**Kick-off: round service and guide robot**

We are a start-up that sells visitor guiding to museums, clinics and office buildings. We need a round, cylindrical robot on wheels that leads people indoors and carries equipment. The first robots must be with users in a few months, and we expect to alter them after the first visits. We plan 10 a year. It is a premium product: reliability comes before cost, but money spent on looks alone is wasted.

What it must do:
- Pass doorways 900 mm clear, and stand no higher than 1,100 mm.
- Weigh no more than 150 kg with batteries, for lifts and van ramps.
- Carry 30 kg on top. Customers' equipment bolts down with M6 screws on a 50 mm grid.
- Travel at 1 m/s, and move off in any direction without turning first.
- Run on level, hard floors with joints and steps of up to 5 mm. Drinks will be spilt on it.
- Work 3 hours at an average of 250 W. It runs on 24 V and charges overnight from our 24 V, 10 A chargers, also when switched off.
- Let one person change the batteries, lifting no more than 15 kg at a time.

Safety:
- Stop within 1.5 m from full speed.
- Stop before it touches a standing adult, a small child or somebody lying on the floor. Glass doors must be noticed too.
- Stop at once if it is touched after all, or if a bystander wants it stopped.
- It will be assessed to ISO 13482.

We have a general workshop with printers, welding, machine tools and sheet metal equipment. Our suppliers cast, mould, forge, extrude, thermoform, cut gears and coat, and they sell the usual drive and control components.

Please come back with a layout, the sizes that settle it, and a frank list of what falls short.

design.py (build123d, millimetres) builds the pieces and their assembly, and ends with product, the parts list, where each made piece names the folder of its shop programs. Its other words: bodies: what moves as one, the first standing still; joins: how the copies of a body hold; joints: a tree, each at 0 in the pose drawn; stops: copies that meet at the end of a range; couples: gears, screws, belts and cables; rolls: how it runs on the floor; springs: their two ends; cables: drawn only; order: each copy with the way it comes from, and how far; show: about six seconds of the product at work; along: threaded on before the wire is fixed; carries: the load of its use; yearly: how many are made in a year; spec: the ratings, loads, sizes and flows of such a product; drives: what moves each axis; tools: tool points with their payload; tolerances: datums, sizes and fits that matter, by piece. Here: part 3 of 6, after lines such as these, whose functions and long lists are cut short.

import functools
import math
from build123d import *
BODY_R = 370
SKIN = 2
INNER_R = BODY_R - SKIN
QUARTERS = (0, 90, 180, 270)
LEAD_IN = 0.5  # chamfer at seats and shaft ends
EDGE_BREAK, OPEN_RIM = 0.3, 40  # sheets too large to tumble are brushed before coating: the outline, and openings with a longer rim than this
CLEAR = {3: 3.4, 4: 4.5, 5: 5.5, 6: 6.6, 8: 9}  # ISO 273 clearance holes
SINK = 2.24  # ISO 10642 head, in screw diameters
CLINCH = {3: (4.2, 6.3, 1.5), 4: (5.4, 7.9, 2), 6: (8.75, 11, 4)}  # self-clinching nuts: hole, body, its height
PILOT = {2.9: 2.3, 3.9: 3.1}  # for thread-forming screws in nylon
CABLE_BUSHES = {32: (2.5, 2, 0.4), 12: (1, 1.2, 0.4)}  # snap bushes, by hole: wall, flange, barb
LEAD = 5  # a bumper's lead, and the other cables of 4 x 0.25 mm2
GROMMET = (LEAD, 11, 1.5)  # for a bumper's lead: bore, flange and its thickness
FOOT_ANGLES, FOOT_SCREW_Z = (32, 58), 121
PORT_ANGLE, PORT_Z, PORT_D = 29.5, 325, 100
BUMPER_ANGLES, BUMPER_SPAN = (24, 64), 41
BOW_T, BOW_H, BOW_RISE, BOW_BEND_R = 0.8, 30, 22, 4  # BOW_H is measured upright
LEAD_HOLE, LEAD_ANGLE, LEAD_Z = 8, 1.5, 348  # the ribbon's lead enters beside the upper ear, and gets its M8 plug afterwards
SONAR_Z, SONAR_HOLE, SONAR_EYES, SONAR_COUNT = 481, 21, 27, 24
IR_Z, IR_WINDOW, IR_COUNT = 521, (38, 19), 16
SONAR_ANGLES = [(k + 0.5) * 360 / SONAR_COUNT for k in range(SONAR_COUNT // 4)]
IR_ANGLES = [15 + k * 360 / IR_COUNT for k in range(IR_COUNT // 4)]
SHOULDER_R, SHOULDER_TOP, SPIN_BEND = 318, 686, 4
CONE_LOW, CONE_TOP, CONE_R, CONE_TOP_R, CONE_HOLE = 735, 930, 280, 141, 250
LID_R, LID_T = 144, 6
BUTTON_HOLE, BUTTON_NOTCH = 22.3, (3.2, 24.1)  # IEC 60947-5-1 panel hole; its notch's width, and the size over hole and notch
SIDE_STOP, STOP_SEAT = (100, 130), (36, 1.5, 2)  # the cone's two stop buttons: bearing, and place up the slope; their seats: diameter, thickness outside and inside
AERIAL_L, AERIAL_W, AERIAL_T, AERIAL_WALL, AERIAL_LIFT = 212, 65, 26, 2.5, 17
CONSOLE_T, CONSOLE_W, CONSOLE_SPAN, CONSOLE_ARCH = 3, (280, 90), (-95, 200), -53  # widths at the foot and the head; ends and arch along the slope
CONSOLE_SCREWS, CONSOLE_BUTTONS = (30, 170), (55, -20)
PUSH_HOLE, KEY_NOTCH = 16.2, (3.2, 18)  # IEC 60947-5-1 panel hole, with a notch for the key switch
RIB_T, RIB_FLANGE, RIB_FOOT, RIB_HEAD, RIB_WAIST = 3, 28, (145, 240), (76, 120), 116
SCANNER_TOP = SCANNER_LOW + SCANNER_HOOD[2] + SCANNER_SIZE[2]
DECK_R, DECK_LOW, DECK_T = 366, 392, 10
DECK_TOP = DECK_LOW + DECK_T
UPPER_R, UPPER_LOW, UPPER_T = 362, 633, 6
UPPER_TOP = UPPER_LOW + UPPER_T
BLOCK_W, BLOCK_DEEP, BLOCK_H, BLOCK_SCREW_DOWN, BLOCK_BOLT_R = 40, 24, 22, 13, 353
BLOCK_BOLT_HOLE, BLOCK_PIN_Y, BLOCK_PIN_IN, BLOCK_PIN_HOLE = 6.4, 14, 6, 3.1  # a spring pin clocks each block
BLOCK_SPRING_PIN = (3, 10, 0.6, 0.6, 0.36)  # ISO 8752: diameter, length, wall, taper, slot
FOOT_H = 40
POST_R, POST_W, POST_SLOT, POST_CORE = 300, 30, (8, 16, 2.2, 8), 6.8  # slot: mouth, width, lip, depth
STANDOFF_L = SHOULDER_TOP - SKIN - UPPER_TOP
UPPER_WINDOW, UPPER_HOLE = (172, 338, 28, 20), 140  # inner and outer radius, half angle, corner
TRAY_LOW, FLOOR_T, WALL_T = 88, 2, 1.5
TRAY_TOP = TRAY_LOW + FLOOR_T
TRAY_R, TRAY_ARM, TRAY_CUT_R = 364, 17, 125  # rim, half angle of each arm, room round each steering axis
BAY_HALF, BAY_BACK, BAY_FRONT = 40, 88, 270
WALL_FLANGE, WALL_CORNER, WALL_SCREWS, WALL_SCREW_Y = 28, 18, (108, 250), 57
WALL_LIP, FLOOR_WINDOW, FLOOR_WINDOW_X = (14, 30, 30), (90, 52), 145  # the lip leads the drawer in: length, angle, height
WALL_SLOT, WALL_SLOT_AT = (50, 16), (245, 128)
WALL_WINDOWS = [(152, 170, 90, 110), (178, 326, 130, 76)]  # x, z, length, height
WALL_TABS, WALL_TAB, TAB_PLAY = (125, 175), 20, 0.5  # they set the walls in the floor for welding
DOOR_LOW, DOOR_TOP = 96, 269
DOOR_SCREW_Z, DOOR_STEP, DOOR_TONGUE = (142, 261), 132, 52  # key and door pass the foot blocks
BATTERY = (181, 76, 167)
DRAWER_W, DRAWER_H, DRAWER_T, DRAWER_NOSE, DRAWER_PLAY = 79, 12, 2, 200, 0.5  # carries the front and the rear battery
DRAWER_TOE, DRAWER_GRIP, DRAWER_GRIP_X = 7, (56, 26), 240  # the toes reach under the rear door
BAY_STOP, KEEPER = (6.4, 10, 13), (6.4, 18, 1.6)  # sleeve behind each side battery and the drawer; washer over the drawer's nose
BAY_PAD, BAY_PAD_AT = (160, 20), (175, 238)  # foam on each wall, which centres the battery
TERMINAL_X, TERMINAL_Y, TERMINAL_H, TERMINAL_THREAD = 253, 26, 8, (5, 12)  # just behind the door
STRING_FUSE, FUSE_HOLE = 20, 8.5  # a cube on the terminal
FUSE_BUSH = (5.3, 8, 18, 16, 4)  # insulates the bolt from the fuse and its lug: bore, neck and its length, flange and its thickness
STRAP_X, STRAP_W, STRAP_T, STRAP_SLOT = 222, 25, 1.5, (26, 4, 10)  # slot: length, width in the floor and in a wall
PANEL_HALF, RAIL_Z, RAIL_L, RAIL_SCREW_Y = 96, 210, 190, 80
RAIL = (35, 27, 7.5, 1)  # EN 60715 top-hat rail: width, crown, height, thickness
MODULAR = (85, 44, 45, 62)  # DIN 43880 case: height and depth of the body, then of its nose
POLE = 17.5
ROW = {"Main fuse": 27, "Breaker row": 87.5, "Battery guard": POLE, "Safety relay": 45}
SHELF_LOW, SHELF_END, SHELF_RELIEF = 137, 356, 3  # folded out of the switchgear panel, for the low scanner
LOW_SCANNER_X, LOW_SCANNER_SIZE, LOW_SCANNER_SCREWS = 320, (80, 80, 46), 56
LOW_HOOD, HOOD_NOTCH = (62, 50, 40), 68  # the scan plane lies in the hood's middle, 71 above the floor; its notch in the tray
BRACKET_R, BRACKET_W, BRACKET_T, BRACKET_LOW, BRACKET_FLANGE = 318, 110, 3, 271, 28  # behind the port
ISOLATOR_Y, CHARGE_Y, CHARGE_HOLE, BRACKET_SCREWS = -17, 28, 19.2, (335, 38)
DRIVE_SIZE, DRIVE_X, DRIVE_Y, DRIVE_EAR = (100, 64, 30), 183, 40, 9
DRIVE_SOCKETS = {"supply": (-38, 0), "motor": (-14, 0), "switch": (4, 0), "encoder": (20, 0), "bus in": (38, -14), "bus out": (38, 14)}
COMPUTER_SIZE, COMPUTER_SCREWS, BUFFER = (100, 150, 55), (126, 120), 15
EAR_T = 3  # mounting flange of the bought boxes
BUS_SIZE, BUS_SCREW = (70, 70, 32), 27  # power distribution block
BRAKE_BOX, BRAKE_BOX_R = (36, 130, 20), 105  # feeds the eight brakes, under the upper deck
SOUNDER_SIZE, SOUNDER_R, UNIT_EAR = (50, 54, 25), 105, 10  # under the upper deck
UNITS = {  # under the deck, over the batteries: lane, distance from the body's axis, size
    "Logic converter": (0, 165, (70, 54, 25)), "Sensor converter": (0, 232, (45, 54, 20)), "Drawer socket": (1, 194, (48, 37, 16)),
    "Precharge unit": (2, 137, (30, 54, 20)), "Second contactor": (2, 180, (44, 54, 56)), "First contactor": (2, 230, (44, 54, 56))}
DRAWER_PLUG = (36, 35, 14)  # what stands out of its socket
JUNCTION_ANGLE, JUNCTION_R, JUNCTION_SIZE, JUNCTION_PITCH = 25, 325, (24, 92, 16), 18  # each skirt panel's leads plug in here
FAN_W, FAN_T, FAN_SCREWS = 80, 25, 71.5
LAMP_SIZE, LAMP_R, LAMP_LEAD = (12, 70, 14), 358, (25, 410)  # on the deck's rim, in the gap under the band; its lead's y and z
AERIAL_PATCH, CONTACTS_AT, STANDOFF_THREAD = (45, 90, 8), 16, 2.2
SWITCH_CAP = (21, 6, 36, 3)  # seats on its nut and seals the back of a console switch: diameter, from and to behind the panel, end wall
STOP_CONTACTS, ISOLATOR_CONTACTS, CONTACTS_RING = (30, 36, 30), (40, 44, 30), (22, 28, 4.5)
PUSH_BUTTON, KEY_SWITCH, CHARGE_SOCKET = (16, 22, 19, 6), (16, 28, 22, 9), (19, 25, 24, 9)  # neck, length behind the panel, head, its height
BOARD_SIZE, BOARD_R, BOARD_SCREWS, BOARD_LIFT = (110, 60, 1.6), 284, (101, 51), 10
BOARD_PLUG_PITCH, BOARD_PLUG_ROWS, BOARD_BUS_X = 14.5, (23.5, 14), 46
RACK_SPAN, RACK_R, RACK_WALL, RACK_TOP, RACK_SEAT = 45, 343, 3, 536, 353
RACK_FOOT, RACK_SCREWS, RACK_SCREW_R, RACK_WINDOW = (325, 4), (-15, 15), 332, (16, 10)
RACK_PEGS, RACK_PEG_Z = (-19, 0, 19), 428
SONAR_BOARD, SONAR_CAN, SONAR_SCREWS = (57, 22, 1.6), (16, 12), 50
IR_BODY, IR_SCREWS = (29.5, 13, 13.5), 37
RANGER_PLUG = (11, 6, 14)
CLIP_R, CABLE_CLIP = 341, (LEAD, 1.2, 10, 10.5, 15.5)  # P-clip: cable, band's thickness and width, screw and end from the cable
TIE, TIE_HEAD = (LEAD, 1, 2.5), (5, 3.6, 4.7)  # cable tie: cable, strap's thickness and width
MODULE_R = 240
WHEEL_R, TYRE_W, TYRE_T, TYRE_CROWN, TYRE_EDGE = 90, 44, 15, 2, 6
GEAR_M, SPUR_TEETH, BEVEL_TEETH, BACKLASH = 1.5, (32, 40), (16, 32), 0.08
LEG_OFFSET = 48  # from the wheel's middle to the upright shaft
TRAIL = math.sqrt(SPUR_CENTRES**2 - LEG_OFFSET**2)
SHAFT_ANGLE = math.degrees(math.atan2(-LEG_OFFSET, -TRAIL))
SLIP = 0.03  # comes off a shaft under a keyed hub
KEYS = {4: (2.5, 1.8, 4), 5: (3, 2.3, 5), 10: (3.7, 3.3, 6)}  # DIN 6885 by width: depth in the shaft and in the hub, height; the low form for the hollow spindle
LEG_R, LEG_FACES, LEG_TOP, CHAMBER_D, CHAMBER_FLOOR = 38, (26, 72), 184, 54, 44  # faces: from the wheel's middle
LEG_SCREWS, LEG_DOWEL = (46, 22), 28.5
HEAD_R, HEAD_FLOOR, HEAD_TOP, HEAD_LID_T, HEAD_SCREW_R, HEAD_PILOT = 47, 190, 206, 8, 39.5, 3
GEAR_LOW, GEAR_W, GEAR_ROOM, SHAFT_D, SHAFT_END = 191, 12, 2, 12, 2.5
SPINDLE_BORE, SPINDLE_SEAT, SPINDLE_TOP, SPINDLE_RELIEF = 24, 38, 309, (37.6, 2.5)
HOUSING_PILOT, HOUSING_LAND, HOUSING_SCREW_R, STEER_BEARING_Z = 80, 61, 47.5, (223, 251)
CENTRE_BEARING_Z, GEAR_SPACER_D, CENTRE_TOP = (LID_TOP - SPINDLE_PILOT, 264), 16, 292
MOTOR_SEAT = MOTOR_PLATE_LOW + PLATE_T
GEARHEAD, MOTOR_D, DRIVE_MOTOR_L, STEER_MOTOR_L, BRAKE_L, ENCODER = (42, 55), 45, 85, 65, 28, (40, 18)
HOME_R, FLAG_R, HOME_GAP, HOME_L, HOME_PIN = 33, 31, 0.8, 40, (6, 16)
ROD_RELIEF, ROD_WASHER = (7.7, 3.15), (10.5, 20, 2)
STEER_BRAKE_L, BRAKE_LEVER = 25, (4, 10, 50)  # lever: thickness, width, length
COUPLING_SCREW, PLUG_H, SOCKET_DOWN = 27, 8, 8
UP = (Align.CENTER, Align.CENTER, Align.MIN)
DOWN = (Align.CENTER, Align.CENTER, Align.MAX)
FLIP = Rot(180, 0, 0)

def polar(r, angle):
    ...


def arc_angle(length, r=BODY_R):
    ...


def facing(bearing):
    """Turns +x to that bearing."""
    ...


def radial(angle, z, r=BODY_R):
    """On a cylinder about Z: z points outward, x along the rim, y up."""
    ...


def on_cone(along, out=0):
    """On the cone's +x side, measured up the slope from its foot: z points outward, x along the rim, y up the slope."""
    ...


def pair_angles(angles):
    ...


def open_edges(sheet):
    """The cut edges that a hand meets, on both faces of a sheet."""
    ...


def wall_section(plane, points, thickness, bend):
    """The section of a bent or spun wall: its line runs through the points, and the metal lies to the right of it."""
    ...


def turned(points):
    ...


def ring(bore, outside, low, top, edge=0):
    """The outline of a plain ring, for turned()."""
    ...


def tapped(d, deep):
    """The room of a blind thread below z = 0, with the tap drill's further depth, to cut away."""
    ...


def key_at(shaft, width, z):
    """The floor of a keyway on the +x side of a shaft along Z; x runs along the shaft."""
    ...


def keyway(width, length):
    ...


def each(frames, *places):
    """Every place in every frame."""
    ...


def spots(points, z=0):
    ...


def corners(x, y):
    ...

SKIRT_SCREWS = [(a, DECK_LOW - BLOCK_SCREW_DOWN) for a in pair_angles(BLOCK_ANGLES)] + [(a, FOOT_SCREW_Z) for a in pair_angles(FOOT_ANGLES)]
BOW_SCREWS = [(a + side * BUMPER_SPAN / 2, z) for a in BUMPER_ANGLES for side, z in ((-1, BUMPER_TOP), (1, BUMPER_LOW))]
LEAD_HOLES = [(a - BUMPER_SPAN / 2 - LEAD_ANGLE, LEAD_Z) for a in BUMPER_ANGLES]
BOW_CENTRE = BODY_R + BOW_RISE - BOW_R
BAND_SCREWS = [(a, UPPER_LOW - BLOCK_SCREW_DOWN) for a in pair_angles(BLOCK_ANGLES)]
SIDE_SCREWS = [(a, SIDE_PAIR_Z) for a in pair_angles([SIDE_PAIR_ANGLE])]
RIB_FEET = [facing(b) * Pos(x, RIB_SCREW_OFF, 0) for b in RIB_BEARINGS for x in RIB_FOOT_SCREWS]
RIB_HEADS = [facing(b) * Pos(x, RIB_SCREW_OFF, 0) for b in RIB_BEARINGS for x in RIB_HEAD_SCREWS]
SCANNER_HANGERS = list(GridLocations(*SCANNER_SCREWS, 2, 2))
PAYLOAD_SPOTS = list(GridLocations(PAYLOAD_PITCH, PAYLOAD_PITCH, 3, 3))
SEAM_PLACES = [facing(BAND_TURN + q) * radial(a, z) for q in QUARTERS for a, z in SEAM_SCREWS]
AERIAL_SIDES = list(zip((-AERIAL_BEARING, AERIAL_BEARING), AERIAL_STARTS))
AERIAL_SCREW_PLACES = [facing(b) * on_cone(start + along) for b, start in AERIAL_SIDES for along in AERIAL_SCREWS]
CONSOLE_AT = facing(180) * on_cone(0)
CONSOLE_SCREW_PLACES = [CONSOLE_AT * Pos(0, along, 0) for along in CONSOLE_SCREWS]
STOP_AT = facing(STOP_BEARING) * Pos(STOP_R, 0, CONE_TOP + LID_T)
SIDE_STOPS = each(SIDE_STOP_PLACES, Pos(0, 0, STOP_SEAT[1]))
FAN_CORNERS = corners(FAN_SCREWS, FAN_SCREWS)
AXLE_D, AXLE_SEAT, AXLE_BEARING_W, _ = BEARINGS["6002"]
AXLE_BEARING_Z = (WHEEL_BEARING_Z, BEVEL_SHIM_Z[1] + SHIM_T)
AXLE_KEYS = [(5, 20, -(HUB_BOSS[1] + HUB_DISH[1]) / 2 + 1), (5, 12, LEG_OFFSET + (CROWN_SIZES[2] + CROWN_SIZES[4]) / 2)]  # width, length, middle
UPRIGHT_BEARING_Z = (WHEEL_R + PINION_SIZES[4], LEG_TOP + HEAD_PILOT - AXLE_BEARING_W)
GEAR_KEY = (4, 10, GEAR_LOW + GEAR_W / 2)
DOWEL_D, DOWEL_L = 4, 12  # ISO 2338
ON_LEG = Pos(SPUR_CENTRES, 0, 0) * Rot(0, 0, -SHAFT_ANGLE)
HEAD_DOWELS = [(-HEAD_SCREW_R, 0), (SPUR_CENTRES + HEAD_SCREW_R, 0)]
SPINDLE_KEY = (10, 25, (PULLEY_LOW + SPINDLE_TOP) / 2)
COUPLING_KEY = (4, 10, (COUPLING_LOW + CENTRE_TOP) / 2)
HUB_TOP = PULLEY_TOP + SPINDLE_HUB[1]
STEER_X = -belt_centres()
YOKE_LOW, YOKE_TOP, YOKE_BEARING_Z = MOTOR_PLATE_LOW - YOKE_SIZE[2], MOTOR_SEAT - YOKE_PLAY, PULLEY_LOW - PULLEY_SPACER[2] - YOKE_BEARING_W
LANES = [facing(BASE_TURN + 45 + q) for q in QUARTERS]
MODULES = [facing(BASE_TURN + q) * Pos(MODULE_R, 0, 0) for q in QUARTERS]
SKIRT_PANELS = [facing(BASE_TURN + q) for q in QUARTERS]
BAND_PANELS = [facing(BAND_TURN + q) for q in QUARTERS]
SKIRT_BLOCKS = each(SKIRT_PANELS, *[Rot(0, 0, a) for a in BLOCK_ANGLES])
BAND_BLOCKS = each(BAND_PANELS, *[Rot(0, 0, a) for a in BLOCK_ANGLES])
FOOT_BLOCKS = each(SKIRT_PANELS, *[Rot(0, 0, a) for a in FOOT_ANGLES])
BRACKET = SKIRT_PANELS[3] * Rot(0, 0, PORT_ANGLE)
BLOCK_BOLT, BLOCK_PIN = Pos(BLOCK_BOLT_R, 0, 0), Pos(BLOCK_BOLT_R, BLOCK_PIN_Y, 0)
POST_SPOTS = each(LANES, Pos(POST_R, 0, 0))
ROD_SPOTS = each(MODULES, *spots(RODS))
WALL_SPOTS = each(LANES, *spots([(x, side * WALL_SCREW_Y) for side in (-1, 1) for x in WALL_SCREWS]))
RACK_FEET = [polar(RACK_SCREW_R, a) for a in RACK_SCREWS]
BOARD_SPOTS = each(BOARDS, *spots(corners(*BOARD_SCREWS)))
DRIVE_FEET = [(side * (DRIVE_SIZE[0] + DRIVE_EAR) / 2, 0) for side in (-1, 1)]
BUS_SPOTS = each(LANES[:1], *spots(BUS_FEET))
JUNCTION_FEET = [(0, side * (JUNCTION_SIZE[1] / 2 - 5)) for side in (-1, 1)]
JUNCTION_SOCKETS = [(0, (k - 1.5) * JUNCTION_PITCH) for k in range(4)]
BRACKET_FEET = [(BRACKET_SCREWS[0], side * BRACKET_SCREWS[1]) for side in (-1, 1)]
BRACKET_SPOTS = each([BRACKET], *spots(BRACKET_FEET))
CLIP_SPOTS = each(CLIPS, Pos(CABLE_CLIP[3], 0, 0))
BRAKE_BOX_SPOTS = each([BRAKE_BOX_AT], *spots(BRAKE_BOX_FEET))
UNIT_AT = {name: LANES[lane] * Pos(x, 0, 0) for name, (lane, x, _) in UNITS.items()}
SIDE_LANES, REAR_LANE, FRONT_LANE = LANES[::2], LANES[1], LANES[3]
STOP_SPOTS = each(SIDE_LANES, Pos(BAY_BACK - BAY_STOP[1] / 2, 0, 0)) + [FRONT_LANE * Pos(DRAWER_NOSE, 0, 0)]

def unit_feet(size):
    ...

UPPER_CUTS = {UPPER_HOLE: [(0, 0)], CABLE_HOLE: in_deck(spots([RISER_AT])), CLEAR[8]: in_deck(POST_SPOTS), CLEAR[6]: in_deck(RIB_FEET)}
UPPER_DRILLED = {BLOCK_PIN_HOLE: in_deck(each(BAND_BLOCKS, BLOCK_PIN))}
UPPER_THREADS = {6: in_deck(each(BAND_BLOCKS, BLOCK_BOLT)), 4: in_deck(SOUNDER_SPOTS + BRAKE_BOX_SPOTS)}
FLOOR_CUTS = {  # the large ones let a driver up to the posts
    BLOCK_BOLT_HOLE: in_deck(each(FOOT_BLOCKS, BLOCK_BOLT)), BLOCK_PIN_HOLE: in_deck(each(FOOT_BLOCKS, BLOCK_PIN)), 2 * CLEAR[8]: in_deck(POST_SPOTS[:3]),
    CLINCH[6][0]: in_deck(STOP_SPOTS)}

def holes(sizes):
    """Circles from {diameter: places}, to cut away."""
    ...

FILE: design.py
def upper_blank():
    inner, outer, half, corner = UPPER_WINDOW
    with BuildSketch() as window:
        Circle(outer)
        Circle(inner, mode=Mode.SUBTRACT)
        Polygon((0, 0), polar(2 * outer, -half), polar(2 * outer, half), align=None, mode=Mode.INTERSECT)
        fillet(window.vertices().filter_by(lambda v: abs(v.Y) > corner), corner)
    with BuildSketch() as blank:
        Circle(UPPER_R)
        with PolarLocations(0, 4, 45):
            add(window.sketch, mode=Mode.SUBTRACT)
        add(holes(UPPER_CUTS), mode=Mode.SUBTRACT)
    return blank.sketch


def make_upper_deck():
    with BuildPart() as deck:
        extrude(upper_blank(), UPPER_T)
        extrude(holes(UPPER_DRILLED | UPPER_THREADS), UPPER_T, mode=Mode.SUBTRACT)
    return deck.part


POST_L, POST_THREAD = UPPER_LOW - DECK_TOP, (8, 20)


def post_outline():
    """A 30 x 30 profile with an 8 mm slot in each side."""
    half, (mouth, wide, lip, deep) = POST_W / 2, POST_SLOT
    slot = [(half, mouth / 2), (half - lip, mouth / 2), (half - lip, wide / 2), (half - deep + (wide - mouth) / 2, wide / 2), (half - deep, mouth / 2)]
    side = [(half, 1 - half), *[(x, -y) for x, y in slot], *slot[::-1], (half, half - 1)]
    return [tuple(Vector(p).rotate(Axis.Z, q))[:2] for q in QUARTERS for p in side]


def make_frame_post():
    d, deep = POST_THREAD
    with BuildPart() as post:
        with BuildSketch():
            Polygon(*post_outline(), align=None)
            Circle(POST_CORE / 2, mode=Mode.SUBTRACT)
        extrude(amount=POST_L)
        with Locations((0, 0, deep / 2), (0, 0, POST_L - deep / 2)):
            Cylinder(d / 2, deep, mode=Mode.SUBTRACT)  # M8
    return post.part


PAIR_THREAD, FOOT_THREAD = (4, 9), (6, 16)


def block_outline():
    with BuildSketch() as outline:
        with Locations((INNER_R - BLOCK_DEEP, 0)):
            Rectangle(2 * BLOCK_DEEP, BLOCK_W, align=(Align.MIN, Align.CENTER))
        Circle(INNER_R, mode=Mode.INTERSECT)
        fillet(outline.vertices().group_by(Axis.X)[0], BLOCK_DEEP / 4)
    return outline.sketch


def pair_holes(z):
    return [radial(a, z, INNER_R) for a in pair_angles([0])]


def pin_hole():
    """The room of the spring pin's drilled hole below z = 0, to cut away."""
    r = BLOCK_SPRING_PIN[0] / 2
    return turned([(0, 0), (r, 0), (r, -BLOCK_PIN_IN), (0, -BLOCK_PIN_IN - r / math.tan(math.radians(70)))])


def make_panel_block():
    """Hangs under a deck and takes a pair of panel screws."""
    with BuildPart() as block:
        extrude(block_outline(), BLOCK_H, dir=(0, 0, -1))
        with Locations(BLOCK_BOLT):
            Hole(BLOCK_BOLT_HOLE / 2)
        add(BLOCK_PIN * pin_hole(), mode=Mode.SUBTRACT)
        with Locations(*pair_holes(-BLOCK_SCREW_DOWN)):
            add(tapped(*PAIR_THREAD), mode=Mode.SUBTRACT)
    return block.part


def make_foot_block():
    with BuildPart() as block:
        extrude(block_outline(), FOOT_H, dir=(0, 0, 1))
        add(BLOCK_BOLT * FLIP * tapped(*FOOT_THREAD), mode=Mode.SUBTRACT)
        add(BLOCK_PIN * FLIP * pin_hole(), mode=Mode.SUBTRACT)
        with Locations(*pair_holes(FOOT_SCREW_Z - TRAY_TOP)):
            add(tapped(*PAIR_THREAD), mode=Mode.SUBTRACT)
    return block.part


# ---- Battery tray and what hangs on it

DOOR_FACE = radial(0, 0, BAY_FRONT)
DOOR_SCREWS = [(side * WALL_SCREW_Y, z) for side in (-1, 1) for z in DOOR_SCREW_Z]
RAIL_SCREWS = [(side * RAIL_SCREW_Y, 0) for side in (-1, 1)]
RAIL_FACE = radial(0, RAIL_Z, BAY_FRONT + WALL_T)
BATTERY_X = (BAY_BACK + BAY_FRONT) / 2
WEB = (BAY_BACK + WALL_T, BAY_FRONT - 2 * WALL_T)  # the wall's flat middle, between its bends
LIP_SETBACK = WALL_T * math.tan(math.radians(WALL_LIP[1] / 2))
DRAWER_TOP, DRAWER_TAIL, TOE_H = TRAY_TOP + DRAWER_H, BAY_FRONT - DRAWER_PLAY, DOOR_LOW - TRAY_TOP - DRAWER_PLAY
SHELF_BEND = SHELF_LOW + 2 * WALL_T
LOW_SCANNER_AT = FRONT_LANE * Pos(LOW_SCANNER_X, 0, SHELF_LOW)
LOW_SCANNER_CORNERS = corners(LOW_SCANNER_SCREWS, LOW_SCANNER_SCREWS)


def floor_blank():
    with BuildSketch() as blank:
        Circle(TRAY_R)
        with PolarLocations(0, 4, 45):
            with Locations((MODULE_R, 0)):
                Circle(TRAY_CUT_R, mode=Mode.SUBTRACT)
            half = 45 - TRAY_ARM
            Polygon(polar(MODULE_R, -half), polar(2 * TRAY_R, -half), polar(2 * TRAY_R, half), polar(MODULE_R, half), align=None, mode=Mode.SUBTRACT)
        fillet(blank.vertices().filter_by(lambda v: Vector(v).length > MODULE_R), 3 * FLOOR_T)
        with Locations(LANES[0].inverse() * FRONT_LANE * Pos(TRAY_R, 0)):
            SlotCenterToCenter(2 * (TRAY_R - LOW_SCANNER_X), HOOD_NOTCH, mode=Mode.SUBTRACT)
        with PolarLocations(FLOOR_WINDOW_X, 4):
            RectangleRounded(*FLOOR_WINDOW, WALL_CORNER, mode=Mode.SUBTRACT)
        with PolarLocations(STRAP_X, len(SIDE_LANES)):
            with GridLocations(1, 2 * (BAY_HALF + WALL_T) + STRAP_SLOT[1], 1, 2):
                Rectangle(*STRAP_SLOT[:2], mode=Mode.SUBTRACT)
        for x in WALL_TABS:
            with PolarLocations(x, 4):
                with GridLocations(1, 2 * BAY_HALF + WALL_T, 1, 2):
                    Rectangle(WALL_TAB + TAB_PLAY, WALL_T + TAB_PLAY, mode=Mode.SUBTRACT)
        add(holes(FLOOR_CUTS), mode=Mode.SUBTRACT)
    return blank.sketch


def make_tray_floor():
    with BuildPart() as floor:
        extrude(floor_blank(), FLOOR_T, dir=(0, 0, 1))
        chamfer(open_edges(floor), EDGE_BREAK)
    return floor.part


def wall_openings():
    """In the wall's x and z: windows, and the slot through which the strap bears on the battery."""
    with BuildSketch() as openings:
        with Locations(WALL_SLOT_AT):
            SlotOverall(*WALL_SLOT, rotation=90)
        with Locations((STRAP_X, TRAY_TOP + BATTERY[2])):
            RectangleRounded(STRAP_SLOT[0], STRAP_SLOT[2], WALL_T / 2)
        for x, z, long, high in WALL_WINDOWS:
            with Locations((x, z)):
                RectangleRounded(long, high, WALL_CORNER)
    return openings.sketch


def make_left_wall():
    """Flanged for the deck above and the door in front, with a flared lip behind."""
    outer, tip, (long, angle, high) = BAY_HALF + WALL_T, BAY_HALF + WALL_FLANGE, WALL_LIP
    plan = [(WEB[0], outer), (BAY_FRONT - WALL_T, outer), (BAY_FRONT - WALL_T, tip)]
    knee = Vector(WEB[0] - LIP_SETBACK, outer)
    lip = [knee + Vector(polar(long, 180 - angle)), knee, (WEB[0] + long, outer)]
    upright = [(BAY_HALF, TRAY_TOP), (BAY_HALF, DECK_LOW), (tip, DECK_LOW)]
    with BuildPart() as wall:
        extrude(wall_section(Plane.XY.offset(DOOR_LOW), plan, WALL_T, WALL_T), DOOR_TOP - DOOR_LOW, dir=(0, 0, 1))
        extrude(wall_section(Plane.XY.offset(DOOR_LOW), lip, WALL_T, WALL_T), high, dir=(0, 0, 1))
        extrude(wall_section(Plane.YZ.offset(WEB[0]), upright, WALL_T, WALL_T), WEB[1] - WEB[0], dir=(1, 0, 0))
        with Locations(*[(x, BAY_HALF + WALL_T / 2, TRAY_TOP) for x in WALL_TABS]):
            Box(WALL_TAB, WALL_T, FLOOR_T, align=DOWN)
        extrude(Plane.XZ.offset(-BAY_HALF) * wall_openings(), WALL_T, dir=(0, 1, 0), mode=Mode.SUBTRACT)
        with Locations(*[(x, WALL_SCREW_Y, DECK_LOW) for x in WALL_SCREWS]):
            Hole(CLINCH[6][0] / 2, WALL_T)
        with Locations(*each([DOOR_FACE], *spots(DOOR_SCREWS[2:]))):
            Hole(CLINCH[4][0] / 2, WALL_T)
    return wall.part


def make_right_wall():
    with BuildPart() as wall:
        add(make_left_wall())
        mirror(about=Plane.XZ, mode=Mode.REPLACE)
    return wall.part


def drawer_openings():
    """In the top: slots for the strap, a hand hole, and the notch that meets the stop."""
    with BuildSketch() as openings:
        with GridLocations(2 * BATTERY[0] + STRAP_SLOT[1], 1, 2, 1):
            Rectangle(STRAP_SLOT[1], STRAP_SLOT[0])
        with Locations((DRAWER_GRIP_X, 0)):
            SlotOverall(*DRAWER_GRIP, rotation=90)
        with Locations((-DRAWER_NOSE, 0)):
            Circle(BAY_STOP[1] / 2 + DRAWER_PLAY)
    return openings.sketch


def make_battery_drawer():
    """A channel that slides on its edges, so that the strap passes under it. It comes out through the rear door with both its batteries, and the switchgear
    in front stays wired. Shut in, its nose lies under the stop's washer and its toes under the door."""
    half = DRAWER_W / 2
    line = [(-half, TRAY_TOP), (-half, DRAWER_TOP), (half, DRAWER_TOP), (half, TRAY_TOP)]
    with BuildPart() as drawer:
        extrude(wall_section(Plane.YZ.offset(-DRAWER_NOSE), line, DRAWER_T, DRAWER_T), DRAWER_NOSE + DRAWER_TAIL, dir=(1, 0, 0))
        with Locations(*[(DRAWER_TAIL, side * (half - DRAWER_T / 2), TRAY_TOP) for side in (-1, 1)]):
            Box(DRAWER_TOE, DRAWER_T, TOE_H, align=(Align.MIN, Align.CENTER, Align.MIN))
        extrude(Pos(0, 0, DRAWER_TOP) * drawer_openings(), DRAWER_T, dir=(0, 0, -1), mode=Mode.SUBTRACT)
    return drawer.part


def door_blank():
    with BuildSketch() as blank:
        for half, low in ((BAY_HALF + WALL_FLANGE, DOOR_STEP), (DOOR_TONGUE, DOOR_LOW)):
            with Locations((0, (low + DOOR_TOP) / 2)):
                Rectangle(2 * half, DOOR_TOP - low)
        fillet(blank.vertices(), 3 * WALL_T)
        add(holes({CLEAR[4]: DOOR_SCREWS}), mode=Mode.SUBTRACT)
    return blank.sketch


def make_battery_door():
    with BuildPart() as door:
        extrude(door_blank(), WALL_T, dir=(0, 0, 1))
    return door.part


def panel_blank():
    """The upright part, down to where the shelf's bend begins between its two reliefs."""
    with BuildSketch() as blank:
        with Locations((0, (DOOR_STEP + DOOR_TOP) / 2)):
            Rectangle(2 * (BAY_HALF + WALL_FLANGE), DOOR_TOP - DOOR_STEP)
        with Locations((0, RAIL_Z)):
            Rectangle(2 * PANEL_HALF, MODULAR[0])
        fillet(blank.vertices(), 3 * WALL_T)
        with Locations((0, SHELF_BEND)):
            Rectangle(LOW_SCANNER_SIZE[1], SHELF_BEND, align=(Align.CENTER, Align.MAX), mode=Mode.SUBTRACT)
            with GridLocations(LOW_SCANNER_SIZE[1] + SHELF_RELIEF, 1, 2, 1):
                Rectangle(SHELF_RELIEF, 2 * SHELF_RELIEF, mode=Mode.SUBTRACT)
                Rectangle(SHELF_RELIEF, SHELF_BEND, align=(Align.CENTER, Align.MAX), mode=Mode.SUBTRACT)
        add(holes({CLEAR[4]: DOOR_SCREWS, CLINCH[4][0]: [(x, RAIL_Z) for x, _ in RAIL_SCREWS]}), mode=Mode.SUBTRACT)
    return blank.sketch


def make_switchgear_panel():
    """Stays on when the batteries are changed. The low scanner hangs from its shelf."""
    half, line = LOW_SCANNER_SIZE[1] / 2, [(SHELF_BEND + POLE, 0), (SHELF_LOW, 0), (SHELF_LOW, SHELF_END - BAY_FRONT)]
    with BuildPart() as panel:
        extrude(panel_blank(), WALL_T, dir=(0, 0, 1))
        extrude(wall_section(Plane.YZ, line, WALL_T, WALL_T), half, both=True)
        with Locations(*each([DOOR_FACE.inverse() * Pos(LOW_SCANNER_X, 0, SHELF_LOW)], *spots(LOW_SCANNER_CORNERS))):
            Cylinder(CLEAR[4] / 2, 4 * WALL_T, mode=Mode.SUBTRACT)
    return panel.part


BRACKET_FACE = radial(0, PORT_Z, BRACKET_R)


def bracket_holes():
    """For the charge socket and the isolator, whose lug sits in the notch."""
    with BuildSketch() as openings:
        add(holes({BUTTON_HOLE: [(ISOLATOR_Y, 0)], CHARGE_HOLE: [(CHARGE_Y, 0)]}))
        with Locations((ISOLATOR_Y, 0)):
            Rectangle(BUTTON_NOTCH[0], BUTTON_NOTCH[1] - BUTTON_HOLE / 2, align=(Align.CENTER, Align.MIN))
    return openings.sketch

def make_switch_bracket():
    back = BRACKET_R - BRACKET_T
    line = [(back, BRACKET_LOW), (back, DECK_LOW), (back + BRACKET_FLANGE, DECK_LOW)]
    with BuildPart() as bracket:
        extrude(wall_section(Plane.XZ, line, BRACKET_T, BRACKET_T), BRACKET_W / 2, both=True)
        with Locations(*spots(BRACKET_FEET, DECK_LOW)):
            Hole(CLEAR[4] / 2, BRACKET_T)
        extrude(BRACKET_FACE * bracket_holes(), BRACKET_T, both=True, mode=Mode.SUBTRACT)
    return bracket.part


# ---- Sensor ring

SONAR_SEATS = [radial(a - RACK_SPAN / 2, SONAR_Z, RACK_SEAT) for a in SONAR_ANGLES if a < RACK_SPAN]
IR_SEATS = [radial(a - RACK_SPAN / 2, IR_Z, RACK_SEAT) for a in IR_ANGLES if a < RACK_SPAN]
RANGER_SCREWS = [each(seats, Pos(-apart / 2, 0, 0), Pos(apart / 2, 0, 0)) for seats, apart in ((SONAR_SEATS, SONAR_SCREWS), (IR_SEATS, IR_SCREWS))]


def make_sensor_rack():
    """Carries three ultrasonic and two infrared rangers, and props the band's lower edge."""
    (inner, foot), outer, deep = RACK_FOOT, RACK_R + RACK_WALL, RACK_SEAT - RACK_R
    half = RACK_SPAN / 2 - arc_angle(1, RACK_R)
    with BuildPart() as rack:
        with BuildSketch(Plane.XZ.rotated((0, 0, -half))):
            Polygon((inner, DECK_TOP), (outer, DECK_TOP), (outer, RACK_TOP), (RACK_R - RACK_WALL, RACK_TOP), (RACK_R - RACK_WALL, RACK_TOP - RACK_WALL),
                    (RACK_R, RACK_TOP - RACK_WALL), (RACK_R, DECK_TOP + foot), (inner, DECK_TOP + foot), align=None)
        revolve(axis=Axis.Z, revolution_arc=2 * half)
        for angle in (0.5 - half, 0, half - 0.5):  # gussets
            with BuildSketch(Plane.XZ.rotated((0, 0, angle))):
                Polygon((inner + 1, DECK_TOP + 1), (RACK_R + 1, DECK_TOP + 1), (RACK_R + 1, SONAR_Z - SONAR_BOARD[1]), (inner + 1, DECK_TOP + foot), align=None)
            extrude(amount=RACK_WALL / 2, both=True)
        with Locations(*[radial(a, RACK_PEG_Z, RACK_R + 1) for a in RACK_PEGS]):
            Cylinder(foot, INNER_R - RACK_R - 1.2, align=UP)
        with Locations(*[radial(a - RACK_SPAN / 2, z, INNER_R - SLIP) for a, z in SIDE_SCREWS]):
            Cylinder(foot, INNER_R - RACK_R - 1, align=DOWN)
            Hole(PILOT[3.9] / 2, INNER_R - outer - foot)
        with Locations(*RANGER_SCREWS[0], *RANGER_SCREWS[1]):
            Cylinder(3.5, deep, align=DOWN)
            Hole(PILOT[2.9] / 2, 2 * deep)
        with Locations(*SONAR_SEATS, *IR_SEATS):
            Box(*RACK_WINDOW, 2 * deep, align=DOWN, mode=Mode.SUBTRACT)
        with Locations(radial(0, 0, RACK_R) * Pos(*LAMP_LEAD)):
            Cylinder(LEAD / 2, 4 * RACK_WALL, mode=Mode.SUBTRACT)  # for a lamp's lead
        with Locations(*spots(RACK_FEET, DECK_TOP + foot)):
            Hole(CLEAR[4] / 2, foot)
    return rack.part


def make_sonar():
    can, high = SONAR_CAN
    with BuildPart() as sonar:
        Box(*SONAR_BOARD, align=UP)
        Box(*RANGER_PLUG, align=DOWN)
        with Locations(*[(side * SONAR_SCREWS / 2, 0, SONAR_BOARD[2]) for side in (-1, 1)]):
            Hole(3.2 / 2)
        with Locations(*[(side * SONAR_EYES / 2, 0, SONAR_BOARD[2]) for side in (-1, 1)]):
            add(turned([(0, 0), (can / 2, 0), (can / 2, high), (can / 2 - 1.5, high), (can / 2 - 1.5, high - 2), (0, high - 2)]))
    return sonar.part


def make_infrared_ranger():
    wide, high, deep = IR_BODY
    with BuildPart() as ranger:
        with BuildSketch():
            SlotCenterToCenter(IR_SCREWS, 7.5)
            with GridLocations(IR_SCREWS, 1, 2, 1):
                Circle(3.2 / 2, mode=Mode.SUBTRACT)
        extrude(amount=SONAR_BOARD[2])
        Box(wide, high, deep, align=UP)
        Box(*RANGER_PLUG, align=DOWN)
        with Locations((-10, 0, deep), (10, 0, deep)):
            Hole(3.5, 1.5)  # lenses
    return ranger.part


def board_outline():
    with BuildSketch() as outline:
        RectangleRounded(*BOARD_SIZE[:2], 3)
        add(holes({3.2: corners(*BOARD_SCREWS)}), mode=Mode.SUBTRACT)
    return outline.sketch


def make_sensor_board():
    with BuildPart() as board:
        extrude(board_outline(), BOARD_SIZE[2])
    return board.part


SONAR_PLUGS = [((2.5 - k) * BOARD_PLUG_PITCH, BOARD_PLUG_ROWS[0]) for k in range(len(SONAR_ANGLES))]
IR_PLUGS = [((1.5 - k) * BOARD_PLUG_PITCH, BOARD_PLUG_ROWS[1]) for k in range(len(IR_ANGLES))]
BUS_PLUGS = [(side * BOARD_BUS_X, 0) for side in (1, -1)]

# ---- Bought units

TERMINALS = [Pos(TERMINAL_X - BATTERY_X, side * TERMINAL_Y, BATTERY[2] + TERMINAL_H) for side in (-1, 1)]  # minus, plus
COMPUTER_SOCKETS = dict(zip(("bus", "rangers", "fan", "left aerial", "scanner", "right aerial", "supply"), [(0, 20 * k) for k in range(-3, 4)]))


def make_battery():
    long, wide, high = BATTERY
    with BuildPart() as battery:
        with BuildSketch():
            RectangleRounded(long, wide, 4)
        extrude(amount=high)
        with Locations(*TERMINALS):
            Cylinder(6, TERMINAL_H, align=DOWN)
            Hole(TERMINAL_THREAD[0] / 2, TERMINAL_THREAD[1])
    return battery.part


def make_bay_pad():
    """As it sits, squeezed by a third."""
    with BuildPart() as pad:
        Box(*BAY_PAD, BAY_HALF - BATTERY[1] / 2, align=UP)
    return pad.part


def make_string_fuse():
    with BuildPart() as fuse:
        with BuildSketch():
            RectangleRounded(STRING_FUSE, STRING_FUSE, 2)
            Circle(FUSE_HOLE / 2, mode=Mode.SUBTRACT)
        extrude(amount=STRING_FUSE)
    return fuse.part


def make_fuse_bush():
    """The flange lies above z = 0."""
    bore, neck, length, flange, thick = FUSE_BUSH
    return turned([(bore / 2, -length), (neck / 2, -length, LEAD_IN), (neck / 2, 0), (flange / 2, 0), (flange / 2, thick), (bore / 2, thick)])


def make_strap(wide, under):
    """Round a battery and the sheet under it, with its cam buckle on top. A side bay's runs outside the walls: slackened, it stays there and the battery slides out.
    The drawer's runs lengthwise round both its batteries."""
    high = BATTERY[2]
    with BuildPart() as strap:
        with BuildSketch(Plane.YZ):
            with Locations((0, (high - under) / 2)):
                RectangleRounded(wide + 2 * STRAP_T, high + under + 2 * STRAP_T, STRAP_T)
                Rectangle(wide, high + under, mode=Mode.SUBTRACT)
        extrude(amount=STRAP_W / 2, both=True)
        with Locations((0, 0, high)):
            Box(STRAP_W + 6, 40, 10, align=UP)
    return strap.part


def make_low_scanner_housing():
    """Hangs head down from z = 0."""
    with BuildPart() as housing:
        with BuildSketch():
            RectangleRounded(*LOW_SCANNER_SIZE[:2], 10)
        extrude(amount=-LOW_SCANNER_SIZE[2])
        with Locations(*LOW_SCANNER_CORNERS):
            Hole(4 / 2, 8)  # M4
    return housing.part


def make_low_scanner_hood():
    """Looks out just under the skirt's edge, between the two front wheels."""
    root, tip, high = LOW_HOOD
    with BuildPart() as hood:
        Cone(tip / 2, root / 2, high, align=DOWN)
        fillet(hood.edges().sort_by(Axis.Z)[0], 4)
    return hood.part


def make_rail():
    wide, crown, high, thick = RAIL
    line = [(-wide / 2, high), (thick - crown / 2, high), (thick - crown / 2, thick), (crown / 2 - thick, thick), (crown / 2 - thick, high), (wide / 2, high)]
    with BuildPart() as rail:
        extrude(wall_section(Plane.YZ, line, thick, thick / 2), RAIL_L / 2, both=True)
        with Locations(*spots(RAIL_SCREWS, thick)):
            Hole(CLEAR[4] / 2)
    return rail.part


def row_middles(row):
    """Where the middle of each device lies along its rail."""
    widths = list(row.values())
    return {name: sum(widths[:k]) + widths[k] / 2 - sum(widths) / 2 for k, name in enumerate(row)}


def make_modular(wide):
    """A case that clips behind the rail's lips, with a terminal screw above and below for each pole."""
    high, deep, nose, front = MODULAR
    lip, _, seat_z, thick = RAIL
    claw = [(lip / 2, seat_z), (lip / 2, seat_z - thick), (lip / 2 - 0.7, seat_z - thick), (lip / 2, 2)]
    half = [(0, seat_z), *claw, (high / 2, 2), (high / 2, seat_z + deep), (nose / 2, seat_z + deep), (nose / 2, seat_z + front)]
    with BuildPart() as case:
        with BuildSketch(Plane.YZ):
            Polygon(*half, *[(-y, z) for y, z in half[:0:-1]], align=None)
        extrude(amount=wide / 2 - 0.1, both=True)
        with Locations((0, 0, seat_z + deep)):
            with GridLocations(POLE, (high + nose) / 2, int(wide // POLE), 2):
                Hole(3.5, 6)
    return case.part


def make_breaker_toggles():
    wide = ROW["Breaker row"]
    with BuildPart() as toggles:
        with Locations((0, 0, RAIL[2] + MODULAR[3])):
            Box(wide - POLE / 2, 3, 1, align=UP)
            with GridLocations(POLE, 1, int(wide // POLE), 1):
                Box(POLE / 2, POLE, 6, align=UP)
    return toggles.part


def make_servo_drive():
    long, wide, high = DRIVE_SIZE
    with BuildPart() as drive:
        Box(long, wide, high, align=UP)
        chamfer(drive.edges().filter_by(Axis.X).group_by(Axis.Z)[-1], 3)
        Box(long + 2 * DRIVE_EAR, wide, EAR_T, align=UP)
        with Locations(*spots(DRIVE_FEET, EAR_T)):
            Hole(CLEAR[4] / 2)
        with Locations(*spots(DRIVE_SOCKETS.values(), high)):
            Box(11, 20, PLUG_H, align=UP)
    return drive.part


def make_computer():
    long, wide, high = COMPUTER_SIZE
    with BuildPart() as computer:
        Box(long, wide, high, align=UP)
        Box(wide, wide, EAR_T, align=UP)
        with Locations((-long / 3.4, 0, high), (long / 3.4, 0, high)):
            with GridLocations(7, 1, 5, 1):
                Box(4, wide, 16, mode=Mode.SUBTRACT)  # fins
        with Locations(*spots(corners(*COMPUTER_SCREWS), EAR_T)):
            Hole(CLEAR[4] / 2)
        with Locations(*spots(COMPUTER_SOCKETS.values(), high)):
            Box(16, 13, PLUG_H, align=UP)
    return computer.part


def make_buffer():
    return turned([(0, -10), (2, -10, 0.3), (2, 0), (BUFFER / 2, 0), (BUFFER / 2, BUFFER), (2, BUFFER), (2, BUFFER - 6), (0, BUFFER - 6)])


def make_hung_box(size, feet):
    """A block that two screws hold under a deck."""
    with BuildPart() as box:
        with BuildSketch():
            RectangleRounded(*size[:2], 3)
            add(holes({CLEAR[4]: feet}), mode=Mode.SUBTRACT)
        extrude(amount=-size[2])
    return box.part


def make_junction():
    with BuildPart() as junction:
        add(make_hung_box(JUNCTION_SIZE, JUNCTION_FEET))
        with Locations(*spots(JUNCTION_SOCKETS, -JUNCTION_SIZE[2])):
            Cylinder(5, PLUG_H, align=DOWN)  # M8 sockets
    return junction.part


def make_flanged_box(size):
    """Hangs under a deck by two ears."""
    long, wide, high = size
    with BuildPart() as box:
        with BuildSketch():
            RectangleRounded(long, wide + 2 * UNIT_EAR, 3)
            add(holes({CLEAR[4]: unit_feet(size)}), mode=Mode.SUBTRACT)
        extrude(amount=-EAR_T)
        Box(long, wide, high, align=DOWN)
    return box.part


def make_drawer_plug():
    """With a rib at each side to pull it by."""
    long, wide, high = DRAWER_PLUG
    with BuildPart() as plug:
        Box(long, wide, high, align=(Align.MIN, Align.CENTER, Align.CENTER))
        with Locations((long - EAR_T, 0, 0)):
            Box(EAR_T, wide + 2 * EAR_T, high)
    return plug.part


def make_fan():
    with BuildPart() as fan:
        with BuildSketch():
            RectangleRounded(FAN_W, FAN_W, 4)
            add(holes({FAN_W - 4: [(0, 0)], CLEAR[4]: FAN_CORNERS}), mode=Mode.SUBTRACT)
        extrude(amount=-FAN_T)
        with Locations((0, 0, -2)):
            Cylinder(FAN_W / 5, FAN_T - 4, align=DOWN)
            with PolarLocations(0, 2, 0, 180):
                Box(FAN_W - 2, 3, 2, align=DOWN)
        with Locations((0, 0, -FAN_T / 2 - 1)):
            with PolarLocations(FAN_W / 3.2, 7):
                Box(FAN_W / 3.6, 20, 1.2, rotation=(40, 0, 0))
    return fan.part


def make_cable_bush(hole, plate):
    """The flange lies above z = 0; two slits let the barb snap in under a plate of that thickness."""
    r, (wall, flange, barb), low = hole / 2 - 0.05, CABLE_BUSHES[hole], -plate - 0.1
    with BuildPart() as bush:
        add(turned([(r - wall, low - 3), (r - barb, low - 3), (r + barb, low), (r, low), (r, 0), (r + flange, 0), (r + flange, flange), (r - wall, flange, flange / 2)]))
        Box(2 * hole, flange, hole, align=DOWN, mode=Mode.SUBTRACT)
        Box(flange, 2 * hole, hole, align=DOWN, mode=Mode.SUBTRACT)
    return bush.part


def make_grommet():
    """In the skirt, whose outer face is z = 0."""
    hole, (bore, flange, thick), low = LEAD_HOLE, GROMMET, -SKIN
    groove = [(flange / 2, low), (hole / 2, low), (hole / 2, 0), (flange / 2, 0)]
    return turned([(bore / 2, low - thick, thick / 5), (flange / 2, low - thick, thick / 2), *groove, (flange / 2, thick, thick / 2), (bore / 2, thick, thick / 5)])


def make_cable_clip():
    """Lies on z = 0, closed round a cable along y."""
    d, thick, wide, screw, end = CABLE_CLIP
    with BuildPart() as clip:
        with BuildSketch(Plane.XZ):
            Rectangle(end, 2 * thick, align=Align.MIN)
            with Locations((0, d / 2 + thick)):
                Circle(d / 2 + thick)
                Circle(d / 2, mode=Mode.SUBTRACT)
        extrude(amount=wide / 2, both=True)
        with Locations((screw, 0, 2 * thick)):
            Hole(CLEAR[4] / 2)
    return clip.part


def make_cable_tie():
    """Closed round a cable along y, with its tail cut flush."""
    (d, thick, wide), (long, high, across) = TIE, TIE_HEAD
    r = d / 2
    with BuildPart() as tie:
        with Locations((-r - thick / 2, 0, -r - high / 2)):
            Box(long, across, high)
            fillet(tie.edges().filter_by(Axis.Z), long / 5)
            fillet(tie.faces().sort_by(Axis.Z)[0].edges(), thick / 3)
            Box(2 * thick, wide + 0.6, high, mode=Mode.SUBTRACT)
            Box(thick, wide, high)
        with BuildSketch(Plane.XZ):
            Circle(r + thick)
            Rectangle(r + thick, r + thick, align=Align.MAX)
            Circle(r, mode=Mode.SUBTRACT)
            Rectangle(r, r, align=Align.MAX, mode=Mode.SUBTRACT)
        extrude(amount=wide / 2, both=True)
    return tie.part


def make_aerial():
    with BuildPart() as aerial:
        with BuildSketch():
            RectangleRounded(*AERIAL_PATCH[:2], 4)
        extrude(amount=-AERIAL_PATCH[2])
    return aerial.part


def make_warning_lamp():
    """Its lens faces +x, and looks black while it is off."""
    with BuildPart() as lamp:
        Box(*LAMP_SIZE, align=UP)
        fillet(lamp.edges().filter_by(Axis.Z).group_by(Axis.X)[-1], LAMP_SIZE[0] / 2)
    return lamp.part


def make_panel_part(neck, behind, head, rise):
    """A button or socket whose threaded neck goes through a panel at z = 0."""
    return turned([(0, -behind), (neck / 2, -behind, LEAD_IN), (neck / 2, 0), (head / 2, 0), (head / 2, rise / 3), (neck / 2 - 1, rise / 3), (neck / 2 - 1, rise, 1), (0, rise)])


def make_key_switch():
    """With the key drawn out."""
    with BuildPart() as switch:
        add(make_panel_part(*KEY_SWITCH))
        Box(KEY_NOTCH[0] - 0.3, KEY_NOTCH[1] - PUSH_HOLE / 2 - 0.3, CONSOLE_T - 1, align=(Align.CENTER, Align.MIN, Align.MAX))  # lug
        with Locations((0, 0, KEY_SWITCH[3])):
            Box(2, 7, KEY_SWITCH[3], align=DOWN, mode=Mode.SUBTRACT)
    return switch.part


def make_switch_cap():
    """Screws onto a switch's neck, over its terminals, and grips the cable."""
    (d, start, end, wall), neck = SWITCH_CAP, KEY_SWITCH[0]
    return turned([(neck / 2, -start, LEAD_IN), (d / 2, -start, LEAD_IN), (d / 2, -end, 2), (LEAD / 2, -end), (LEAD / 2, wall - end), (neck / 2, wall - end)])


def make_isolator_knob():
    with BuildPart() as knob:
        add(make_panel_part(22, CONTACTS_AT, 44, 12))
        Box(BUTTON_NOTCH[0] - 0.3, BUTTON_NOTCH[1] - BUTTON_HOLE / 2 - 0.3, BRACKET_T - 1, align=(Align.CENTER, Align.MIN, Align.MAX))  # lug
        with BuildSketch(Plane.XY.offset(4)):
            SlotOverall(42, 10, rotation=90)
        extrude(amount=20)
    return knob.part


def make_contacts(wide, long, deep):
    """The contact block, with the threaded ring that holds it on the end of a switch's neck."""
    with BuildPart() as contacts:
        with BuildSketch(Plane.XY.offset(-CONTACTS_AT)):
            RectangleRounded(wide, long, 2)
        extrude(amount=-deep)
        add(turned(ring(*CONTACTS_RING[:2], -CONTACTS_AT, CONTACTS_RING[2] - CONTACTS_AT)))
    return contacts.part


def make_console_knob():
    with BuildPart() as knob:
        add(turned([(0, -14), (2.5, -14, LEAD_IN), (2.5, 0), (6, 0), (6, 10), (14, 12), (14, 24, 2), (0, 24)]))
        with PolarLocations(17, 6):
            Cylinder(5, 48, mode=Mode.SUBTRACT)
    return knob.part


# ---- Standard parts

CAP_HEADS = {3: (5.5, 2.5), 4: (7, 3), 5: (8.5, 4), 6: (10, 5), 8: (13, 6)}  # ISO 4762: head and key
BUTTON_KEYS = {3: 2, 4: 2.5, 5: 3, 6: 4}  # ISO 7380 and ISO 10642
NUTS = {4: (7, 3.2, 5), 5: (8, 4.7, 6.2), 10: (16, 8.4, 11.4)}  # ISO 10511: across flats, hexagon's height, height


def make_screw(standard):
    kind, size = standard.split()
    d, length = (float(v) for v in size.lstrip("M").split("x"))
    r, shank = d / 2, [(0, -length), (d / 2, -length, d / 10)]
    if kind == "ISO4762":
        top, key = d, CAP_HEADS[d][1]
        outline = [*shank, (r, 0), (CAP_HEADS[d][0] / 2, 0), (CAP_HEADS[d][0] / 2, top, d / 10), (0, top)]
    elif kind == "ISO10642":
        top, key = 0, BUTTON_KEYS[d]
        outline = [*shank, (r, r - SINK * r), (SINK * r, 0), (0, 0)]
    elif kind == "ISO4026":
        top, key = 0, r
        outline = [*shank, (r, 0), (0, 0)]
    else:  # button and pan heads
        top, key = (0.55 * d, BUTTON_KEYS[d]) if kind == "ISO7380" else (0.83 * d, r)
        outline = [*shank, (r, 0), (1.9 * r, 0), (1.9 * r, top / 4), (1.5 * r, 0.7 * top), (0.8 * r, top), (0, top)]
    with BuildPart() as screw:
        add(turned(outline))
        with BuildSketch(Plane.XY.offset(top)):
            RegularPolygon(key / 2, 6, major_radius=False)
        extrude(amount=-0.45 * d, mode=Mode.SUBTRACT)
    return screw.part


def make_hex_nut(d, flats, high, collar=0):
    with BuildPart() as nut:
        with BuildSketch():
            RegularPolygon(flats / 2, 6, major_radius=False)
        extrude(amount=high)
        if collar:
            Cylinder(0.45 * flats, collar, align=UP)
        Cylinder(d / 2, 2 * flats, mode=Mode.SUBTRACT)
    return nut.part


def make_clinch_nut(d):
    hole, body, high = CLINCH[d]
    return turned([(d / 2, -0.9), (hole / 2, -0.9), (hole / 2, 0), (body / 2, 0), (body / 2, high), (d / 2, high)])


def make_standoff(d, flats, length, stud):
    """The stud points down from z = 0."""
    with BuildPart() as standoff:
        with BuildSketch():
            RegularPolygon(flats / 2, 6, major_radius=False)
        extrude(amount=length)
        Cylinder(d / 2, stud, align=DOWN)
        with Locations((0, 0, length)):
            Hole(d / 2, STANDOFF_THREAD * d)
    return standoff.part


def make_key(width, length):
    return keyway(width, length)


def make_ring(bore, outside, length, edge=0):
    """Washers, shims, spacers and, with no bore, pins."""
    return turned(ring(bore, outside, 0, length, edge))


# ---- Where the copies go. Those of the four modules, panels or lanes follow each other in quarters.

# All wheels head for the front. A carrier's +x is its heading.
CARRIERS = [Pos(module.position) * facing(0) for module in MODULES]
HEADS = each(CARRIERS, Rot(0, 0, SHAFT_ANGLE))
LEGS = each(CARRIERS, Pos(-TRAIL, 0, WHEEL_R) * Rot(90, 0, 0))
UPRIGHT_TURN = SHAFT_ANGLE + 180 / SPUR_TEETH[1]  # a gap of the spur wheel faces the pinion's tooth
WHEEL_TURN = 180 / BEVEL_TEETH[1] - (UPRIGHT_TURN + 90) % (360 / BEVEL_TEETH[0]) * BEVEL_TEETH[0] / BEVEL_TEETH[1]
UPRIGHTS = each(CARRIERS, Pos(-TRAIL, -LEG_OFFSET, 0) * Rot(0, 0, UPRIGHT_TURN))
AXLES = each(LEGS, Rot(0, 0, WHEEL_TURN))
STEERERS = each(MODULES, Pos(STEER_X, 0, 0))
BUMPERS = each(SKIRT_PANELS, *[Rot(0, 0, a) * Pos(BOW_CENTRE, 0, 0) for a in BUMPER_ANGLES])
COVERS = [facing(b) * on_cone(start, AERIAL_LIFT) for b, start in AERIAL_SIDES]
BUTTONS = [CONSOLE_AT * Pos(side * CONSOLE_BUTTONS[0], CONSOLE_BUTTONS[1], CONSOLE_T) for side in (-1, 1)]
ISOLATOR_AT, CHARGE_AT = (BRACKET * BRACKET_FACE * Pos(x, 0, 0) for x in (ISOLATOR_Y, CHARGE_Y))
DOOR_SPOTS = each(each(LANES, DOOR_FACE), *spots(DOOR_SCREWS))
RAIL_SPOTS = each([FRONT_LANE * RAIL_FACE], *spots(RAIL_SCREWS))
ROW_Y = row_middles(ROW)
DEVICES = {name: [FRONT_LANE * RAIL_FACE * Pos(ROW_Y[name], 0, 0)] for name in ROW}
BATTERIES = [lane * (Pos(BATTERY[0] / 2, 0, DRAWER_TOP) if k % 2 else Pos(BATTERY_X, 0, TRAY_TOP)) for k, lane in enumerate(LANES)]  # the drawer's two stand back to back
STRING_FUSES = each(BATTERIES[:2], TERMINALS[1])
PLUG_AT = UNIT_AT["Drawer socket"] * Pos(UNITS["Drawer socket"][2][0] / 2, 0, DECK_LOW - UNITS["Drawer socket"][2][2] / 2)
LEAD_SPOTS = each(SKIRT_PANELS, *[radial(a, z) for a, z in LEAD_HOLES])
MOTOR_LOW = MOTOR_SEAT + GEARHEAD[1]
BRAKE_LOW = MOTOR_LOW + DRIVE_MOTOR_L
STEER_BRAKE_LOW = MOTOR_LOW + STEER_MOTOR_L
ENCODER_LOW = (BRAKE_LOW + BRAKE_L, STEER_BRAKE_LOW + STEER_BRAKE_L)
SPINDLE_KEY_TOP = SPINDLE_SEAT / 2 - KEYS[SPINDLE_KEY[0]][0] + KEYS[SPINDLE_KEY[0]][2]
HOME_LOW = HUB_TOP + HOME_GAP
BOARD_LOW = DECK_TOP + BOARD_LIFT
LID_AT = CONE_TOP + LID_T
INSIDE_CONE = Pos(0, 0, -SKIN - SLIP) * FLIP


def at(frames, *heights):
    """In every frame, at each of those heights."""
    return each(frames, *[Pos(0, 0, z) for z in heights])


def under(frames, z):
    """The same, upside down."""
    return each(frames, Pos(0, 0, z) * FLIP)


def keys_at(shafts, d, *keys):
    return each(shafts, *[key_at(d, width, z) for width, _, z in keys])


BEARING_PLACES = {
    "Axle bearing": ("6002", at(LEGS, *AXLE_BEARING_Z)),
    "Upright bearing": ("6002", at(UPRIGHTS, *UPRIGHT_BEARING_Z)),
    "Centre bearing": ("6001", at(HEADS, *CENTRE_BEARING_Z)),
    "Yoke bearing": ("6901", at(STEERERS, YOKE_BEARING_Z)),
    "Steering bearing": ("7008", at(MODULES, *STEER_BEARING_Z))}
KEY_PLACES = {
    "Hub key": (AXLE_KEYS[0], keys_at(AXLES, AXLE_D, AXLE_KEYS[0])),
    "Bevel key": (AXLE_KEYS[1], keys_at(AXLES, AXLE_D, AXLE_KEYS[1])),
    "Upright key": (GEAR_KEY, keys_at(UPRIGHTS, SHAFT_D, GEAR_KEY)),
    "Centre key": (GEAR_KEY, keys_at(HEADS, SHAFT_D, GEAR_KEY, COUPLING_KEY)),
    "Spindle key": (SPINDLE_KEY, keys_at(CARRIERS, SPINDLE_SEAT, SPINDLE_KEY))}
PIN_PLACES = {
    "Leg dowel": ((DOWEL_D, DOWEL_L), each(HEADS, ON_LEG * Pos(LEG_DOWEL, 0, LEG_TOP - DOWEL_L / 2))),
    "Lid dowel": ((DOWEL_D, DOWEL_L), each(HEADS, *spots(HEAD_DOWELS, HEAD_TOP - DOWEL_L / 2))),
    "Home pin": (HOME_PIN, each(CARRIERS, Pos(0, FLAG_R, HUB_TOP - HOME_PIN[1])))}
STANDOFF_PLACES = {  # thread, across flats, length, stud
    "Scanner standoff": ((6, 10, CONE_TOP - SCANNER_TOP, 10), at(SCANNER_HANGERS, SCANNER_TOP)),
    "Shoulder standoff": ((6, 10, STANDOFF_L, 10), under(RIB_FEET, SHOULDER_TOP - SKIN)),
    "Board standoff": ((3, 5.5, BOARD_LIFT, 6), at(BOARD_SPOTS, DECK_TOP))}
LOCK_NUT_PLACES = {
    "Bow nut": (4, each(SKIRT_PANELS, *[radial(a, z, INNER_R - SLIP) * FLIP for a, z in BOW_SCREWS])),
    "Console nut": (5, each(CONSOLE_SCREW_PLACES, INSIDE_CONE)),
    "Rod nut": (10, at(ROD_SPOTS, DECK_TOP + ROD_WASHER[2]))}
CLINCH_PLACES = {
    "Wall nut": (6, under(WALL_SPOTS, DECK_LOW - WALL_T)),
    "Door nut": (4, under(DOOR_SPOTS, -WALL_T)),
    "Rail nut": (4, under(RAIL_SPOTS, -WALL_T)),
    "Bay stop nut": (6, under(STOP_SPOTS, TRAY_LOW)),
    "Rib foot nut": (6, at(RIB_FEET, SHOULDER_TOP + RIB_T)),
    "Rib head nut": (6, under(RIB_HEADS, CONE_TOP - RIB_T)),
    "Seam nut": (3, under(SEAM_PLACES, -2 * SKIN))}
PANEL_NUT_PLACES = {  # thread, across flats, height, pitch
    "Stop nut": ((22, 27, 5, 1.5), under([STOP_AT], -LID_T) + under(SIDE_STOPS, -SKIN - sum(STOP_SEAT[1:]))),
    "Isolator nut": ((22, 27, 5, 1.5), under([ISOLATOR_AT], -BRACKET_T)),
    "Charge nut": ((19, 22, 3, 1), under([CHARGE_AT], -BRACKET_T)),
    "Button nut": ((16, 19, 3, 1), under(BUTTONS, -CONSOLE_T))}
SCREW_PLACES = {
    "Skirt screw": ("ISO7380 M4x10", each(SKIRT_PANELS, *[radial(a, z) for a, z in SKIRT_SCREWS])),
    "Bow screw": ("ISO7380 M4x10", each(SKIRT_PANELS, *[radial(a, z, BODY_R + BOW_T) for a, z in BOW_SCREWS])),
    "Band screw": ("ISO7380 M4x10", each(BAND_PANELS, *[radial(a, z) for a, z in BAND_SCREWS])),
    "Side screw": ("TAPPING 3.9x16", each(BAND_PANELS[1:2], *[radial(a, z) for a, z in SIDE_SCREWS])),
    "Seam screw": ("ISO7380 M3x6", SEAM_PLACES),
    "Lid screw": ("ISO10642 M6x14", at(RIB_HEADS + SCANNER_HANGERS, LID_AT)),
    "Lid plug": ("ISO4026 M6x6", at(PAYLOAD_SPOTS, LID_AT)),
    "Console screw": ("ISO7380 M5x12", at(CONSOLE_SCREW_PLACES[:1], CONSOLE_T)),
    "Aerial screw": ("TAPPING 3.9x32", each(AERIAL_SCREW_PLACES, INSIDE_CONE)),
    "Standoff screw": ("ISO4762 M6x16", under(RIB_FEET, UPPER_LOW)),
    "Skirt block bolt": ("ISO4762 M6x30", under(each(SKIRT_BLOCKS, BLOCK_BOLT), DECK_LOW - BLOCK_H)),

    "Band block bolt": ("ISO4762 M6x30", under(each(BAND_BLOCKS, BLOCK_BOLT), UPPER_LOW - BLOCK_H)),
    "Foot bolt": ("ISO4762 M6x16", under(each(FOOT_BLOCKS, BLOCK_BOLT), TRAY_LOW)),
    "Wall bolt": ("ISO4762 M6x16", at(WALL_SPOTS, DECK_TOP)),
    "Post head bolt": ("ISO4762 M8x20", at(POST_SPOTS, UPPER_TOP)),
    "Post foot bolt": ("ISO4762 M8x25", under(POST_SPOTS, DECK_LOW)),
    "Door screw": ("ISO7380 M4x6", at(DOOR_SPOTS, WALL_T)),
    "Rail screw": ("ISO7380 M4x6", at(RAIL_SPOTS, RAIL[3])),
    "Bracket screw": ("ISO7380 M4x12", under(BRACKET_SPOTS, DECK_LOW - BRACKET_T)),
    "Clip screw": ("ISO7380 M4x10", under(CLIP_SPOTS, DECK_LOW - 2 * CABLE_CLIP[1])),
    "Fuse bolt": ("ISO4762 M5x35", at(STRING_FUSES, STRING_FUSE + FUSE_BUSH[4])),
    "Brake box screw": ("ISO4762 M4x25", under(BRAKE_BOX_SPOTS, UPPER_LOW - BRAKE_BOX[2])),
    "Bus screw": ("ISO4762 M4x40", under(BUS_SPOTS, DECK_LOW - BUS_SIZE[2])),
